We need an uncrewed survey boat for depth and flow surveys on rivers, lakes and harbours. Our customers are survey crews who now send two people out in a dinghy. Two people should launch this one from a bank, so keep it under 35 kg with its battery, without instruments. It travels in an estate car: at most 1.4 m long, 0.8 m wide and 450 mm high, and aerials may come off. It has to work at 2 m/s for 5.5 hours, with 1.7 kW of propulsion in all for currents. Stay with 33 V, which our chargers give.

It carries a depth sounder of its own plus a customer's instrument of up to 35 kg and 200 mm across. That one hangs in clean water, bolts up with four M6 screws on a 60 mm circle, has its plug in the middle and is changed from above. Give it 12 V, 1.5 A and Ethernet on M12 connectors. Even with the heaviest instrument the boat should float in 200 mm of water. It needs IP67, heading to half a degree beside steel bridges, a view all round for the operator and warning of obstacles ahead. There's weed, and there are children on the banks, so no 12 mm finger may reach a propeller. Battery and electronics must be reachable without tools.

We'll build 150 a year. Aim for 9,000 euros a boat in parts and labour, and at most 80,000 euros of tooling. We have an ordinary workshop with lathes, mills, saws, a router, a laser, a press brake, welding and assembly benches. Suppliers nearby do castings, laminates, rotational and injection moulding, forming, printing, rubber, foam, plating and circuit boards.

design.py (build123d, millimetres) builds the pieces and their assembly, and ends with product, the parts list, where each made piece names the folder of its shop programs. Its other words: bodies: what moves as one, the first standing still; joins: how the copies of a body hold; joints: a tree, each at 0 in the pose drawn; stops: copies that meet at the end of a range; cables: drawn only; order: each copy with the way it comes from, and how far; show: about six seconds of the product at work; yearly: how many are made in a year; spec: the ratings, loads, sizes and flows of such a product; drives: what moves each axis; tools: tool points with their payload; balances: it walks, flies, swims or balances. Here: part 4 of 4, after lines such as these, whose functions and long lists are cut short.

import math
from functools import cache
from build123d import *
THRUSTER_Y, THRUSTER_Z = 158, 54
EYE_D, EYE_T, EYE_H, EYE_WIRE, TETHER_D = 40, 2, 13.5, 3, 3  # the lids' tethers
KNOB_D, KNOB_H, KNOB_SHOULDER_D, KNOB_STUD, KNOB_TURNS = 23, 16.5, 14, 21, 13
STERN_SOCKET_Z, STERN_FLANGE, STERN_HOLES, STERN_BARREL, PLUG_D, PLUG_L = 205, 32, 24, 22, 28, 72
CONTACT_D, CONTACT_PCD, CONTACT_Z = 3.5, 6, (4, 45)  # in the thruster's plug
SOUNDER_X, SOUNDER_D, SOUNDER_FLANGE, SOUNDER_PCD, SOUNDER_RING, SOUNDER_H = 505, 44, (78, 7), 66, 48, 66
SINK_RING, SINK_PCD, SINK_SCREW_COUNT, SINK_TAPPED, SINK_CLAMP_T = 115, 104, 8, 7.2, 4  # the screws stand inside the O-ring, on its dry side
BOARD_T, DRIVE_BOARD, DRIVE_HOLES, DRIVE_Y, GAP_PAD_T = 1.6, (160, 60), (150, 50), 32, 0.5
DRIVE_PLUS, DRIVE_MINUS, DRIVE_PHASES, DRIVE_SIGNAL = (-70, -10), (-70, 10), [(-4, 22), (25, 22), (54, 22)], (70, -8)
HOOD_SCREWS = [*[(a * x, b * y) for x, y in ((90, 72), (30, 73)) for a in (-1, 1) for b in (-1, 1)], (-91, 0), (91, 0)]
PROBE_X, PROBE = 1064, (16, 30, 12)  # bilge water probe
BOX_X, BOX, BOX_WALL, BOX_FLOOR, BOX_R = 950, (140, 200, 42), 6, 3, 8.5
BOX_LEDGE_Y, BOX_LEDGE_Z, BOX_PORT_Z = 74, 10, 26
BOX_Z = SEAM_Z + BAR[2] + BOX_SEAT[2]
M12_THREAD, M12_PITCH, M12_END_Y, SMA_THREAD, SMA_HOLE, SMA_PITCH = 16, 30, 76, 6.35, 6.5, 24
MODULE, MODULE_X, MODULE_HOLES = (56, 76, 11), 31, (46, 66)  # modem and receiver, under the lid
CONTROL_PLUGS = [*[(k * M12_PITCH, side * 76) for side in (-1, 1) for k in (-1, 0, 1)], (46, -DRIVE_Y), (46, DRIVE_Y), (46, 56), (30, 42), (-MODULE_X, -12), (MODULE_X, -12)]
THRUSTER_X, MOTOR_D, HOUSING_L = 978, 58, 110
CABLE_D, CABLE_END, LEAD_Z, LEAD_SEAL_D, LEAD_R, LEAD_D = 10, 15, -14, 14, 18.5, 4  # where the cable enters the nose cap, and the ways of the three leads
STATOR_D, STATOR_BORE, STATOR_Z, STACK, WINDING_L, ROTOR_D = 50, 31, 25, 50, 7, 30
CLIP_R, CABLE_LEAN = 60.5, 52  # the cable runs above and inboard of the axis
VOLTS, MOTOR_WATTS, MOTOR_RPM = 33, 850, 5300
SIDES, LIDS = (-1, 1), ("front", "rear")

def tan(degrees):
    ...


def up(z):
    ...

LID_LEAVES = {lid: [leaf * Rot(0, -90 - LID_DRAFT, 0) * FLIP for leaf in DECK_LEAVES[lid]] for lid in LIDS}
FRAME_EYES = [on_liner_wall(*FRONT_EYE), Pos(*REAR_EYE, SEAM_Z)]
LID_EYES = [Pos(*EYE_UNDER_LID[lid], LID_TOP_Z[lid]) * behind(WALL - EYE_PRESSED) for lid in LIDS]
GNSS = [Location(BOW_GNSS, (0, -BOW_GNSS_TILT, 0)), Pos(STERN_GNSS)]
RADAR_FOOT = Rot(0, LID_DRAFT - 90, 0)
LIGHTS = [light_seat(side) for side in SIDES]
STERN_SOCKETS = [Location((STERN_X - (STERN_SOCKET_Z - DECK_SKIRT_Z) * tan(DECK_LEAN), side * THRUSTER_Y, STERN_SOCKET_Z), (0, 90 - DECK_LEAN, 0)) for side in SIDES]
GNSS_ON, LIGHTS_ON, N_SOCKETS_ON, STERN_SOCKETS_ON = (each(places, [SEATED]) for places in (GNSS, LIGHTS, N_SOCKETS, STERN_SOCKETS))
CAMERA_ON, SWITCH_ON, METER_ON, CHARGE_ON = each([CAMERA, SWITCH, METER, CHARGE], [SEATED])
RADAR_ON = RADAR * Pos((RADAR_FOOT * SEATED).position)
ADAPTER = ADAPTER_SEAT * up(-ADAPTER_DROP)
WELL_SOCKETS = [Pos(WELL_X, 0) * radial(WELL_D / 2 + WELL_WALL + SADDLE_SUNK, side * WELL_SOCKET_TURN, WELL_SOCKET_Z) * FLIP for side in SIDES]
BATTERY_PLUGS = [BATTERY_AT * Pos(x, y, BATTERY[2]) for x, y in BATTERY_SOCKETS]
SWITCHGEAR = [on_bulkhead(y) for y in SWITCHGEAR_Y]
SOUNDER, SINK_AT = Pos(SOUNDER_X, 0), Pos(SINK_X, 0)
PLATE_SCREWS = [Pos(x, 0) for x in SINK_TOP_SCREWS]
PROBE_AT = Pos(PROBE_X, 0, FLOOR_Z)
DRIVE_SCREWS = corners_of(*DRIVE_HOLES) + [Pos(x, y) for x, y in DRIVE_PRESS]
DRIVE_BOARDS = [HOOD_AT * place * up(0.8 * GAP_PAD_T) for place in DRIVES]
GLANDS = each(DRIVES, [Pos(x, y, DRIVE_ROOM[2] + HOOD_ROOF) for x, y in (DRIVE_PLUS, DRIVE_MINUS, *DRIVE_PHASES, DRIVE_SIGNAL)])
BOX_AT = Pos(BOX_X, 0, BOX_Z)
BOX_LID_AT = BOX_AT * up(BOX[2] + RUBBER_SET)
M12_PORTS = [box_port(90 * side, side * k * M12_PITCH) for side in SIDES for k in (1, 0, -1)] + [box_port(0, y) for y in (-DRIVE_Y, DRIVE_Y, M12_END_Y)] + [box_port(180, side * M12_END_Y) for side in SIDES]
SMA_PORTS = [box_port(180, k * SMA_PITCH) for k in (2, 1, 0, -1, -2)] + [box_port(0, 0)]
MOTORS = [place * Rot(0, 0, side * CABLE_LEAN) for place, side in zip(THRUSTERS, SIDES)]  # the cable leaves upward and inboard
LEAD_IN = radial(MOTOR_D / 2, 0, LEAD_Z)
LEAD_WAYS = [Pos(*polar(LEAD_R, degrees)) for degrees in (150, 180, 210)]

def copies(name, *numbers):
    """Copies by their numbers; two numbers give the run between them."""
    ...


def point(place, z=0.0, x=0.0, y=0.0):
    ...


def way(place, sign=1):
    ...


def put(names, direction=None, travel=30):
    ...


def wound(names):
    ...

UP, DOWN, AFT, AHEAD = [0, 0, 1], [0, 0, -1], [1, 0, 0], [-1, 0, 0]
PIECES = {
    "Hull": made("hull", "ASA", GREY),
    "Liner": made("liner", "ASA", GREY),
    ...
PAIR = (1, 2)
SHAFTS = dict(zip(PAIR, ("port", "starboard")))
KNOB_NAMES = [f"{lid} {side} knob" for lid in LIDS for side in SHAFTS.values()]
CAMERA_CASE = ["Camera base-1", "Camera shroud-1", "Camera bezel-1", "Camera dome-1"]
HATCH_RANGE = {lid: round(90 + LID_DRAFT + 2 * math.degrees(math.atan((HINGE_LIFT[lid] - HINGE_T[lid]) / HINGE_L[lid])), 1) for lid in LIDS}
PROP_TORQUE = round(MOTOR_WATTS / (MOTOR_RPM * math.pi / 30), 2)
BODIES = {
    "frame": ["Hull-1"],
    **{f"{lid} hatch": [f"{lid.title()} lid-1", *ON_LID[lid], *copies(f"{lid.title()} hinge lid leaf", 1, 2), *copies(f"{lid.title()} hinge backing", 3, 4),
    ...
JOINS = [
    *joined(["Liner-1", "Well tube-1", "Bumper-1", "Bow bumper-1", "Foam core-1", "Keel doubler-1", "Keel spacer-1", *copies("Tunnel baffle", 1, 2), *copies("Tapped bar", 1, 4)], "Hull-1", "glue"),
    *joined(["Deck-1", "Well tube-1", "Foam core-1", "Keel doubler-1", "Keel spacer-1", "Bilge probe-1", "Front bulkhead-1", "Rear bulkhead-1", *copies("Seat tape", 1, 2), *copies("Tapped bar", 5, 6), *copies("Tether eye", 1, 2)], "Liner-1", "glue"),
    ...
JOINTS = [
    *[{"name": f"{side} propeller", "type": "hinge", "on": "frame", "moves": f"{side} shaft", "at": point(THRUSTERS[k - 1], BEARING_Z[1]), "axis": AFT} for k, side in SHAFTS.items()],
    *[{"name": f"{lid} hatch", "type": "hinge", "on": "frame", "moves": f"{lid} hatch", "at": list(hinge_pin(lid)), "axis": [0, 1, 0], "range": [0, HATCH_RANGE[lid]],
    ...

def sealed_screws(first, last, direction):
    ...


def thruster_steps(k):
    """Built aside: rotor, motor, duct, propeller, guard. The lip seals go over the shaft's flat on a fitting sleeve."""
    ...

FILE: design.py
def hatch_steps(k, lid, fittings):
    name, leaf = lid.title(), LID_LEAVES[lid][0]
    return [
        {"group": f"{lid} hatch", "steps": [
            put([f"{name} lid-1"]), put(copies(f"{name} hinge backing", 3, 4), way(leaf, -1), 10), put([f"Tether eye-{k + 3}"], DOWN, 10),
            put(copies(f"{name} knob ferrule", 1, 2), UP, 20), put(copies("Knob seal", 2 * k + 1, 2 * k + 2), UP, 10), *fittings,
            *[put([f"{name} hinge {part}-{n}" for part in ("lid leaf", "deck leaf", "pin")], way(leaf), 15) for n in PAIR],
            put(copies("Hinge screw", 8 * k + 5, 8 * k + 8), way(leaf), 20)]},
        put([f"@{lid} hatch"], UP, 60), put(copies("Hinge screw", 8 * k + 1, 8 * k + 4), UP, 20), put(copies("Knob", 2 * k + 1, 2 * k + 2), UP, 30),  # they snap captive into their ferrules
    ]


ORDER = [
    {"group": "doubler", "steps": [put(["Keel doubler-1"]), put(copies("Sounder insert", 1, 4), UP, 12)]},
    put(["Hull-1"]), put(copies("Bar O-ring", 1, 8), UP, 60), put(copies("Tapped bar", 1, 4), UP, 60), put(["@doubler"], UP, 165), put(["Keel spacer-1"], UP, 165), put(["Foam core-1"], UP, 165), put(["Liner-1"], UP, 165),
    {"group": "well", "steps": [put(["Well tube-1"]), *[step for k, socket, place in zip(PAIR, ("Network socket-2", f"M12 socket-{len(M12_PORTS)}"), WELL_SOCKETS) for step in (
        put([f"Socket saddle-{k}"], way(place, -1), 10), put([socket], way(place), 25), put([f"Socket cap-{k}"], way(place), 20))]]},
    put(["@well"], UP, 170),
    put(["Rear bulkhead-1"], UP, 160), put(copies("Seat tape", 1, 2), UP, 140), put(["Battery seat-1"], UP, 140), put(copies("Battery pad", 1, 2), UP, 135), put(copies("Tapped bar", 5, 6), UP, 10),
    put(["Tether eye-1"], way(FRAME_EYES[0]), 15), put(["Tether eye-2"], UP, 10), put(["Bilge probe-1"], UP, 150),
    {"group": "sounder", "steps": [put(["Echo sounder-1"]), put(["Sounder O-ring-1"], DOWN, 20)]},
    put(["@sounder"], UP, 165), put(copies("Sounder screw", 1, 4), UP, 15),
    {"group": "heat sink", "steps": [put(["Heat sink-1"]), put(["Keel O-ring-1", "Plate O-ring-1"], UP, 20)]},
    put(["@heat sink"], DOWN, 30), put(["Heat sink clamp-1"], UP, 150), put(copies("Keel screw with nylon patch", 1, SINK_SCREW_COUNT), UP, 20),
    put(["Drive plate-1"], UP, 160), put(copies("Plate screw", 1, len(PLATE_SCREWS)), UP, 20),
    put(copies("Thermal pad", 1, 2), UP, 150), put(copies("Motor drive board", 1, 2), UP, 150), put(copies("Drive screw", 1, 2 * len(DRIVE_SCREWS)), UP, 20),
    {"group": "hood", "steps": [put(["Drive hood-1"]), put(copies("Cable gland", 1, len(GLANDS)), UP, 12)]},  # it slides down the leads once their lugs are screwed on
    put(["Hood O-ring-1"], UP, 150), put(["@hood"], UP, 150), put(copies("Hood screw", 1, len(HOOD_SCREWS)), UP, 20),
    {"group": "switchgear", "steps": [
        put(["Front bulkhead-1"]), put(copies("Tapped strip", 1, len(SWITCHGEAR)), AFT, 10),
        put(["Main fuse-1", "Contactor-1", "Minus post-1", "Charge fuse-1", *copies("Drive fuse", 1, 2)], AHEAD, 10), put(copies("Switchgear screw", 1, 2 * len(SWITCHGEAR)), AHEAD, 20)]},
    put(["@switchgear"], UP, 240),
    {"group": "ledge", "steps": [put(["Well ledge-1"]), put(copies("Ledge insert", 1, 4), UP, 12), put([*copies("Cover magnet", 1, 4), "Vent membrane-1"], UP, 8)]},
    {"group": "deck", "steps": [
        put(["Deck-1"]), put(["@ledge"], DOWN, 100), put([*copies("Front hinge backing", 1, 2), *copies("Rear hinge backing", 1, 2), *copies("Antenna backing", 1, 4), *copies("Handle backing", 1, 4), *copies("Knob backing", 1, 4)], DOWN, 10),
        put(copies("Stern backing", 1, 2), way(STERN_SOCKETS[0], -1), 10), put([*copies("Knob socket", 1, 4), "Front hatch gasket-1", "Rear hatch gasket-1"], UP, 15),
        put(["GNSS gasket-1"], way(GNSS[0]), 10), put(["GNSS antenna-1", "GNSS radome-1"], way(GNSS[0]), 20), *sealed_screws(1, 4, way(GNSS[0], -1)),
        put(["Switch seal-1", "Voltmeter seal-1", "Charge socket seal-1", *copies("Antenna seal", 1, 4)], UP, 10), put(copies("Stern seal", 1, 2), way(STERN_SOCKETS[0]), 10),
        *[step for k, place in zip(PAIR, LIGHTS) for step in (
            put([f"Light seal-{k}"], way(place), 10), put([f"Navigation light-{k}", f"Light globe-{k}"], way(place), 20), put([f"Light nut-{k}"], way(place, -1), 15))],
        put(["Power switch-1", "Power button-1"], UP, 40), put(["Voltmeter-1", "Charge socket-1", *copies("Radio socket", 1, 2), *copies("Antenna socket", 1, 2)], UP, 30),
        put(["Switch nut-1", "Voltmeter nut-1", "Charge socket nut-1"], DOWN, 40), put(["Charge cap-1", *copies("Socket screw", 1, 16)], UP, 15),
        put(copies("Handle", 1, 2), UP, 15), put(copies("Handle screw", 1, 4), UP, 20),
        put(copies("Thruster socket", 1, 2), way(STERN_SOCKETS[0]), 25), put(copies("Socket screw", 17, 24), way(STERN_SOCKETS[0]), 15)]},
    put(["@deck"], UP, 90), wound(["Bumper-1"]), wound(["Bow bumper-1"]),  # the profiles are pushed onto the flange from one end to the other
    {"group": "control lid", "steps": [put(["Control lid-1"]), put(["GNSS receiver-1", "Radio modem-1"], DOWN, 10), put(copies("Module washer", 1, 8), UP, 10), put(copies("Box screw with thread lock", 1, 8), UP, 12)]},
    {"group": "control box", "steps": [
        put(["Control case-1"]), put(["Control seat-1"], DOWN, 10), put(copies("Case screw with thread lock", 1, 4), DOWN, 12),
        *[put([f"M12 socket-{k}"], way(place), 15) for k, place in enumerate(M12_PORTS[:-1], 1)], put(["Network socket-1"], AHEAD, 15),
        *[step for k, place in enumerate(SMA_PORTS, 1) for step in (put([f"SMA socket-{k}"], way(place, -1), 18), put([f"SMA nut-{k}"], way(place), 12))],
        put(["Control board-1"], UP, 40), put(copies("Board screw", 1, 4), UP, 12), put(["Control gasket-1"], UP, 10), put(["@control lid"], UP, 20), put(copies("Box screw with thread lock", 9, 16), UP, 12)]},
    put(["@control box"], UP, 85), put(copies("Seat screw with thread lock", 1, 4), UP, 20),
    *[put([f"M12 plug-{k}"], way(place), 10) for k, place in enumerate(M12_PORTS[:6], 1)],
    put(["M12 plug-10", "Network plug-1"], AHEAD, 10), {"put": copies("M12 plug", 7, 9), "path": [[9, 0, 0], [0, 0, 30], [-30, 0, 0], [0, 0, 60]]},  # in under the aft rim of the hatch
    *[put([f"SMA plug-{k}"], way(place), 8) for k, place in enumerate(SMA_PORTS, 1)],
    *thruster_steps(1), *thruster_steps(2),
    put(["Battery-1"], UP, 225), {"put": ["Battery strap-1"], "in_place": "threaded"}, put(copies("Battery plug", 1, 2), UP, 15),
    *hatch_steps(0, "front", [put(["Radar seal-1"], way(RADAR_FOOT), 10), put(["Radar-1"], way(RADAR_FOOT), 15), *sealed_screws(13, 14, way(RADAR_FOOT, -1)),
                              put(["Camera gasket-1"], UP, 10), put([*CAMERA_CASE, "Camera ball-1"], UP, 15), *sealed_screws(9, 12, DOWN)]),
    *hatch_steps(1, "rear", [put(["GNSS gasket-2"], UP, 10), put(["GNSS antenna-2", "GNSS radome-2"], UP, 20), *sealed_screws(5, 8, DOWN)]),
    put(["Instrument adapter-1"], UP, 60), put(copies("Adapter screw", 1, 4), UP, 12),
    {"group": "well cover", "steps": [put(["Well cover-1"]), put([*copies("Cover magnet", 5, 8), *copies("Cover peg", 1, 2)], DOWN, 8)]}, put(["@well cover"], UP, 15),
    *[put([f"Rod antenna base-{k}", f"Rod antenna-{k}"], UP, 15) for k in PAIR],
]


def run(d, *corners, body="frame"):
    """Points and directions along straight runs, joined by bends of a little over three diameters."""
    corners = [Vector(*corner) for corner in corners]
    ways = [(b - a).normalized() for a, b in zip(corners, corners[1:])]
    stations = [(corners[0], ways[0])]
    for corner, before, after in zip(corners[1:], ways, ways[1:]):
        reach = max(3.3 * d * tan(before.get_angle(after) / 2), 2)
        stations += [(corner - before * reach, before), (corner + after * reach, after)]
    return [[body, [round(v, 2) for v in at], [round(v, 4) for v in heading]] for at, heading in [*stations, (corners[-1], ways[-1])]]


def cable(d, colour, *corners, first=()):
    return {"d": d, "finish": f"{colour} rubber", "through": [*first, *run(d, *corners)]}


def ends_on(place, z, straight, x=0.0, y=0.0):
    """The last two corners of a cable that comes straight in along a place's z."""
    return point(place, z + straight, x, y), point(place, z, x, y)


def starts_on(place, z, straight, x=0.0, y=0.0):
    return ends_on(place, z, straight, x, y)[::-1]


def to_side_plug(k):
    """Along the well and into the side of the control box."""
    side, lane = SIDES[k // 3], 158 + 7 * (k % 3)
    return (640, side * lane, 192), (760, side * lane, BOX_Z + BOX_PORT_Z), *ends_on(BOX_AT * M12_PORTS[k], 38, lane - BOX[1] / 2 - 38)


def to_coax_plug(k, straight=18):
    return ends_on(BOX_AT * SMA_PORTS[k], 24, straight)


def from_above(gear, z, straight):
    """Down onto the upper stud of a fuse or post."""
    return ends_on(gear * Location((15, 0, z), (0, 90, 0)), 3, straight)


def on_drive(k, pad, straight):
    return ends_on(DRIVE_BOARDS[k], BOARD_T, straight, *pad)


def thruster_cable(k):
    """From the plug it loops over the stern, and runs forward in the thruster's recess to the nose cap."""
    side, plug = SIDES[k], STERN_SOCKETS_ON[k]
    _, y, z = point(MOTORS[k], x=CLIP_R)
    loop = [(point(plug, CONTACT_Z[1]), way(plug)), (point(plug, PLUG_L), way(plug)),
            ([1199, side * THRUSTER_Y, 249], AFT), ([1235, side * THRUSTER_Y, 205], DOWN), ([1207, side * THRUSTER_Y, 136], [-0.68, 0, -0.73]),
            ([1160, side * (THRUSTER_Y - 6), 109], [-0.9, -side * 0.38, -0.22]), ([1121, side * (THRUSTER_Y - 33), 102], [-0.8, -side * 0.55, -0.24])]
    return cable(CABLE_D, "black", (1077, y, z), *ends_on(MOTORS[k] * LEAD_IN, CABLE_END - MOTOR_D / 2, CLIP_R - CABLE_END), first=[["frame", *station] for station in loop])


FUSE, CONTACTOR, POST, CHARGE_FUSE, *DRIVE_FUSES = SWITCHGEAR
BOARD_TOP = BOX_AT * up(BOX_LEDGE_Z + BOARD_T)
DRIVE_TOP = point(DRIVE_BOARDS[0], BOARD_T)[2]
MODULE_UNDERSIDE = BOX_LID_AT * up(-MODULE[2])

# 33 V, 52 A, rising to 71 A as the pack empties to 24 V: battery - 100 A fuse - contactor, 16 mm2; then a 50 A fuse to each motor drive, 6 mm2; back through the minus post.
# The drives hold each motor to 5300 rpm and 850 W.
# 33 V, 2.5 A: 5 A auxiliary fuse - deck switch - voltmeter and control board; back over the switch's middle tab and the voltmeter to the minus post.
# The board pre-charges the drives through the third core of the coil's cable. The switch cuts coil and pre-charge, and so the drives.
# 12 V, 2.5 A, from the control board: contactor coil, lights, camera with its pan motor, radar, sounder, radio modem.
# 12 V, 1.5 A, from a converter and fuse of its own: the instrument, at the well's starboard socket, with RS232 and the GNSS time pulse. The port socket has Ethernet from the modem.
# 5 V, 0.5 A, from the control board: GNSS receiver, which feeds both antennas. 3.3 V, 0.2 A: controller, its sensors and the bilge probe.
# Each motor: its drive board - three phase leads, 4 mm2 - stern socket - thruster cable - winding. Each drive has CAN from the control board.
# Charging, 33.6 V 10 A: deck socket - 15 A fuse - the battery's second plug, 2.5 mm2.
# The harness is tied to adhesive mounts, and the thrusters' cables are potted in their nose caps; ties and resin are left out
CABLES = [
    cable(8, "red", point(BATTERY_PLUGS[0], 10, 23, -6), *from_above(FUSE, 24, 73)),
    cable(8, "black", point(BATTERY_PLUGS[0], 10, 23, 6), *from_above(POST, 20, 73)),
    cable(8, "red", *starts_on(FUSE, 30, 27, -15), point(CONTACTOR, 57, 0, 14)),
    cable(8, "red", point(CONTACTOR, 57, -3, -11), point(CONTACTOR, 57, -31, -11), point(DRIVE_FUSES[0], 57, -31), point(DRIVE_FUSES[0], 30, -15)),
    cable(6.5, "red", point(DRIVE_FUSES[0], 23, -15, 3), point(DRIVE_FUSES[1], 23, -15, -3)),
    *[cable(6.5, "red", *from_above(DRIVE_FUSES[k], 24, lane - 118)[::-1], (580, 131, lane), (turn, 131, lane), *on_drive(k, DRIVE_PLUS, lane - DRIVE_TOP))
      for k, (lane, turn) in enumerate(((178, 790), (170, 800)))],
    *[cable(6.5, "black", *starts_on(POST, 26, reach, stud), (520 - reach, 141, lane), (turn, 141, lane), *on_drive(k, DRIVE_MINUS, lane - DRIVE_TOP))
      for k, (stud, reach, lane, turn) in enumerate(((-15, 44, 178, 812), (0, 32, 170, 825)))],
    *[cable(5, colour, *on_drive(k, pad, 108 - 14 * n)[::-1], (1040 + 8 * n, side * 62, 173), *ends_on(STERN_SOCKETS_ON[k], -18, 9 * n - 44, 0, side * 6 * (1 - n)))
      for k, side in enumerate(SIDES) for n, (pad, colour) in enumerate(zip(DRIVE_PHASES, ("yellow", "blue", "red")))],
    *[thruster_cable(k) for k in (0, 1)],
    *[cable(3.6, "brown", point(motor, LEAD_Z, CABLE_END, 3.6 * (1 - n)), point(motor * lead, LEAD_Z), point(motor * lead, STATOR_Z - WINDING_L + 1)) for motor in MOTORS for n, lead in enumerate(LEAD_WAYS)],
    cable(4, "red", point(BATTERY_PLUGS[1], 12, 23, 6), *from_above(CHARGE_FUSE, 24, 75)),
    cable(4, "red", *starts_on(CHARGE_FUSE, 30, 14, -15), (502, 132, 200), *ends_on(CHARGE_ON, -24, -23, -4)),
    cable(4, "black", point(BATTERY_PLUGS[1], 10, 23, -6), (545, 108, 191), *ends_on(CHARGE_ON, -24, -28, 4)),
    cable(2.5, "red", point(CONTACTOR, 26, 22, -3), point(CONTACTOR, 26, 34, -3), point(CONTACTOR, 50, 34, 4), point(CONTACTOR, 50, 1, -8)),
    cable(2.5, "red", point(FUSE, 9, 25), point(FUSE, 9, 72), (506, -120, 198), *ends_on(SWITCH_ON, -37, -12, -4.75)),
    cable(2.5, "red", *starts_on(SWITCH_ON, -37, -12, 4.75), *ends_on(METER_ON, -26, -22, -6)),
    cable(2.5, "black", *starts_on(METER_ON, -26, -16, 6), (540, -110, 200), (540, -20, 190), (537, 48, 160), point(POST, 9, 25)),
    cable(2.5, "black", *starts_on(METER_ON, -26, -12, 6, -3), (520, -178, 213), point(SWITCH_ON, -33.5, 0, -1.4)),
    cable(5, "grey", *starts_on(SWITCH_ON, -37, -22), (544, -112, 188), (544, -70, 214), (544, 120, 212), (560, 186, 200), *to_side_plug(5)),
    cable(4, "grey", *starts_on(CONTACTOR * Location((0, 0, 26), (0, 90, 0)), 22, 83), (534, 95, 205), (600, 140, 190), *to_side_plug(3)),
    cable(3.5, "black", *starts_on(LIGHTS_ON[1], -14, -22), (560, 172, 186), *to_side_plug(4)),
    cable(3.5, "black", *starts_on(LIGHTS_ON[0], -14, -22), (272, -128, 187), (272, 128, 187), *ends_on(LIGHTS_ON[1], -14, -26, -3.5)),
    cable(5, "black", *starts_on(SOUNDER, SOUNDER_H, 84), (505, -130, 180), (560, -172, 182), *to_side_plug(2)),
    cable(5, "black", (440, -60, 238), (440, -130, 215), (500, -142, 176), (560, -146, 176), *to_side_plug(0),
          first=run(5, *starts_on(CAMERA_ON, -12, -30.8), (368, 70, 269), (400, 90, 269), body="front hatch")),
    cable(5, "black", (425, -70, 232), (425, -140, 208), (500, -184, 196), (590, -184, 204), *to_side_plug(1),
          first=run(5, *starts_on(RADAR_ON * RADAR_FOOT, -12, -26), (345, 28, 268), (345, 80, 268), (370, 104, 268), body="front hatch")),
    *[cable(5, "grey", *starts_on(BOX_AT * M12_PORTS[6 + k], 38, 18), (1076, side * DRIVE_Y, 108), *on_drive(k, DRIVE_SIGNAL, 108 - DRIVE_TOP)) for k, side in enumerate(SIDES)],
    cable(3.5, "black", *starts_on(BOX_AT * M12_PORTS[8], 38, 18), (1076, M12_END_Y, 150), *ends_on(PROBE_AT, PROBE[2], 90)),
    *[cable(5, "grey", *starts_on(socket, -10, -14), *ends_on(BOX_AT * port, 38, 14)) for socket, port in zip(WELL_SOCKETS[::-1], M12_PORTS[9:])],
    # the lids' tethers lie slack in the cabins, and are taut at about 100 degrees
    cable(TETHER_D, "white", (292, -112, 205), (302, -117, 50), (406, -117, 50), point(FRAME_EYES[0], EYE_H / 2), first=run(TETHER_D, *starts_on(LID_EYES[0], EYE_H, 20), body="front hatch")),
    cable(TETHER_D, "white", (868, -60, 232), (868, -60, 95), (848, -60, 95), (848, -60, 193), *ends_on(FRAME_EYES[1], EYE_H, 22),
          first=run(TETHER_D, *starts_on(LID_EYES[1], EYE_H, 10), body="rear hatch")),
    # coaxial leads
    *[cable(4, "black", *starts_on(N_SOCKETS_ON[k], -20, -17), (600, side * 190, 174), (720, side * 182, 182), (800, side * 70, 190), *to_coax_plug(2 + side, 28)) for k, side in enumerate(SIDES)],
    *[cable(4, "black", *starts_on(N_SOCKETS_ON[2 + k], -20, -16), (815, side * 196, 175), (815, side * 165, 195), (832, side * 72, 196), *to_coax_plug(2 + 2 * side)) for k, side in enumerate(SIDES)],
    cable(4, "black", *starts_on(GNSS_ON[0], -14, -23.8), (250, -120, 174), (790, -128, 170), *to_coax_plug(2, 42)),
    cable(4, "black", (1034, -30, 242), (1034, -82, 234), (1084, -82, 228), *to_coax_plug(5, 40), first=run(4, *starts_on(GNSS_ON[1], -14, -15.8), (980, 74, 264), (1003, 84, 264), body="rear hatch")),
    # in the control box
    *[cable(2.5, "grey", point(BOX_AT * port, -10), *ends_on(BOARD_TOP, 0, BOX_PORT_Z - BOX_LEDGE_Z - BOARD_T, *at)) for port, at in zip(M12_PORTS[:-1], CONTROL_PLUGS)],
    cable(2.5, "grey", point(BOX_AT * M12_PORTS[-1], -10), *ends_on(MODULE_UNDERSIDE, 0, -10, -MODULE_X, -30)),
    *[cable(3, "grey", point(MODULE_UNDERSIDE, 0, *at), point(BOARD_TOP, 0, *at)) for at in CONTROL_PLUGS[-2:]],
    *[cable(1.4, "brown", point(BOX_AT * port, -BOX_WALL - 2.5), *ends_on(MODULE_UNDERSIDE, 0, -6, *at))
      for port, at in zip(SMA_PORTS, [(-42, -30), (-42, -20), (15, 0), (-42, 20), (-42, 30), (45, 0)])],
]

product = {
    "name": "Uncrewed survey boat",
    "yearly": 150,
    "pieces": PIECES,
    "bodies": BODIES,
    "joins": JOINS,
    "joints": JOINTS,
    # The tethers take a hand's force some five degrees before the hinges' leaves meet
    "stops": [{"joint": f"{lid} hatch", "at": HATCH_RANGE[lid], "between": [f"{lid.title()} hinge lid leaf-1", f"{lid.title()} hinge deck leaf-1"]} for lid in LIDS],
    "drives": [
        *[{"joint": f"{side} propeller", "by": [f"Motor stator-{k}", f"Motor rotor-{k}"], "rated": PROP_TORQUE, "peak": 2.2, "speed": 6 * MOTOR_RPM} for k, side in SHAFTS.items()],
        {"joint": "camera pan", "by": ["Camera base-1", "Camera ball-1"], "rated": 0.1, "peak": 0.15, "speed": 60},
    ],
    "tools": [{"on": "Instrument adapter-1", "at": point(ADAPTER), "payload_kg": 35}],
    "balances": True,  # it swims
    "cables": CABLES,
    "order": ORDER,
    "show": [
        {"light": True, "seconds": 0.3},
        {"move": {"port propeller": 1440, "starboard propeller": -1440, "camera pan": 120}, "seconds": 1.5, "steady": True},  # ahead
        {"move": {"port propeller": 2520, "starboard propeller": -360, "camera pan": -120}, "seconds": 1.5, "steady": True},  # turning on the spot
        {"move": {"camera pan": 0, **{name: 360 * KNOB_TURNS for name in KNOB_NAMES}}, "seconds": 1},
        {"move": {"front hatch": 100, "rear hatch": 100}, "seconds": 1.7},
    ],
    "spec": {"size": [1180, 700, None], "grams": 31800, "volts": VOLTS, "watts": 2 * MOTOR_WATTS, "ip": 67, "run_hours": 5.5, "use": "boat, outdoor, wet", "rpm": MOTOR_RPM},
}
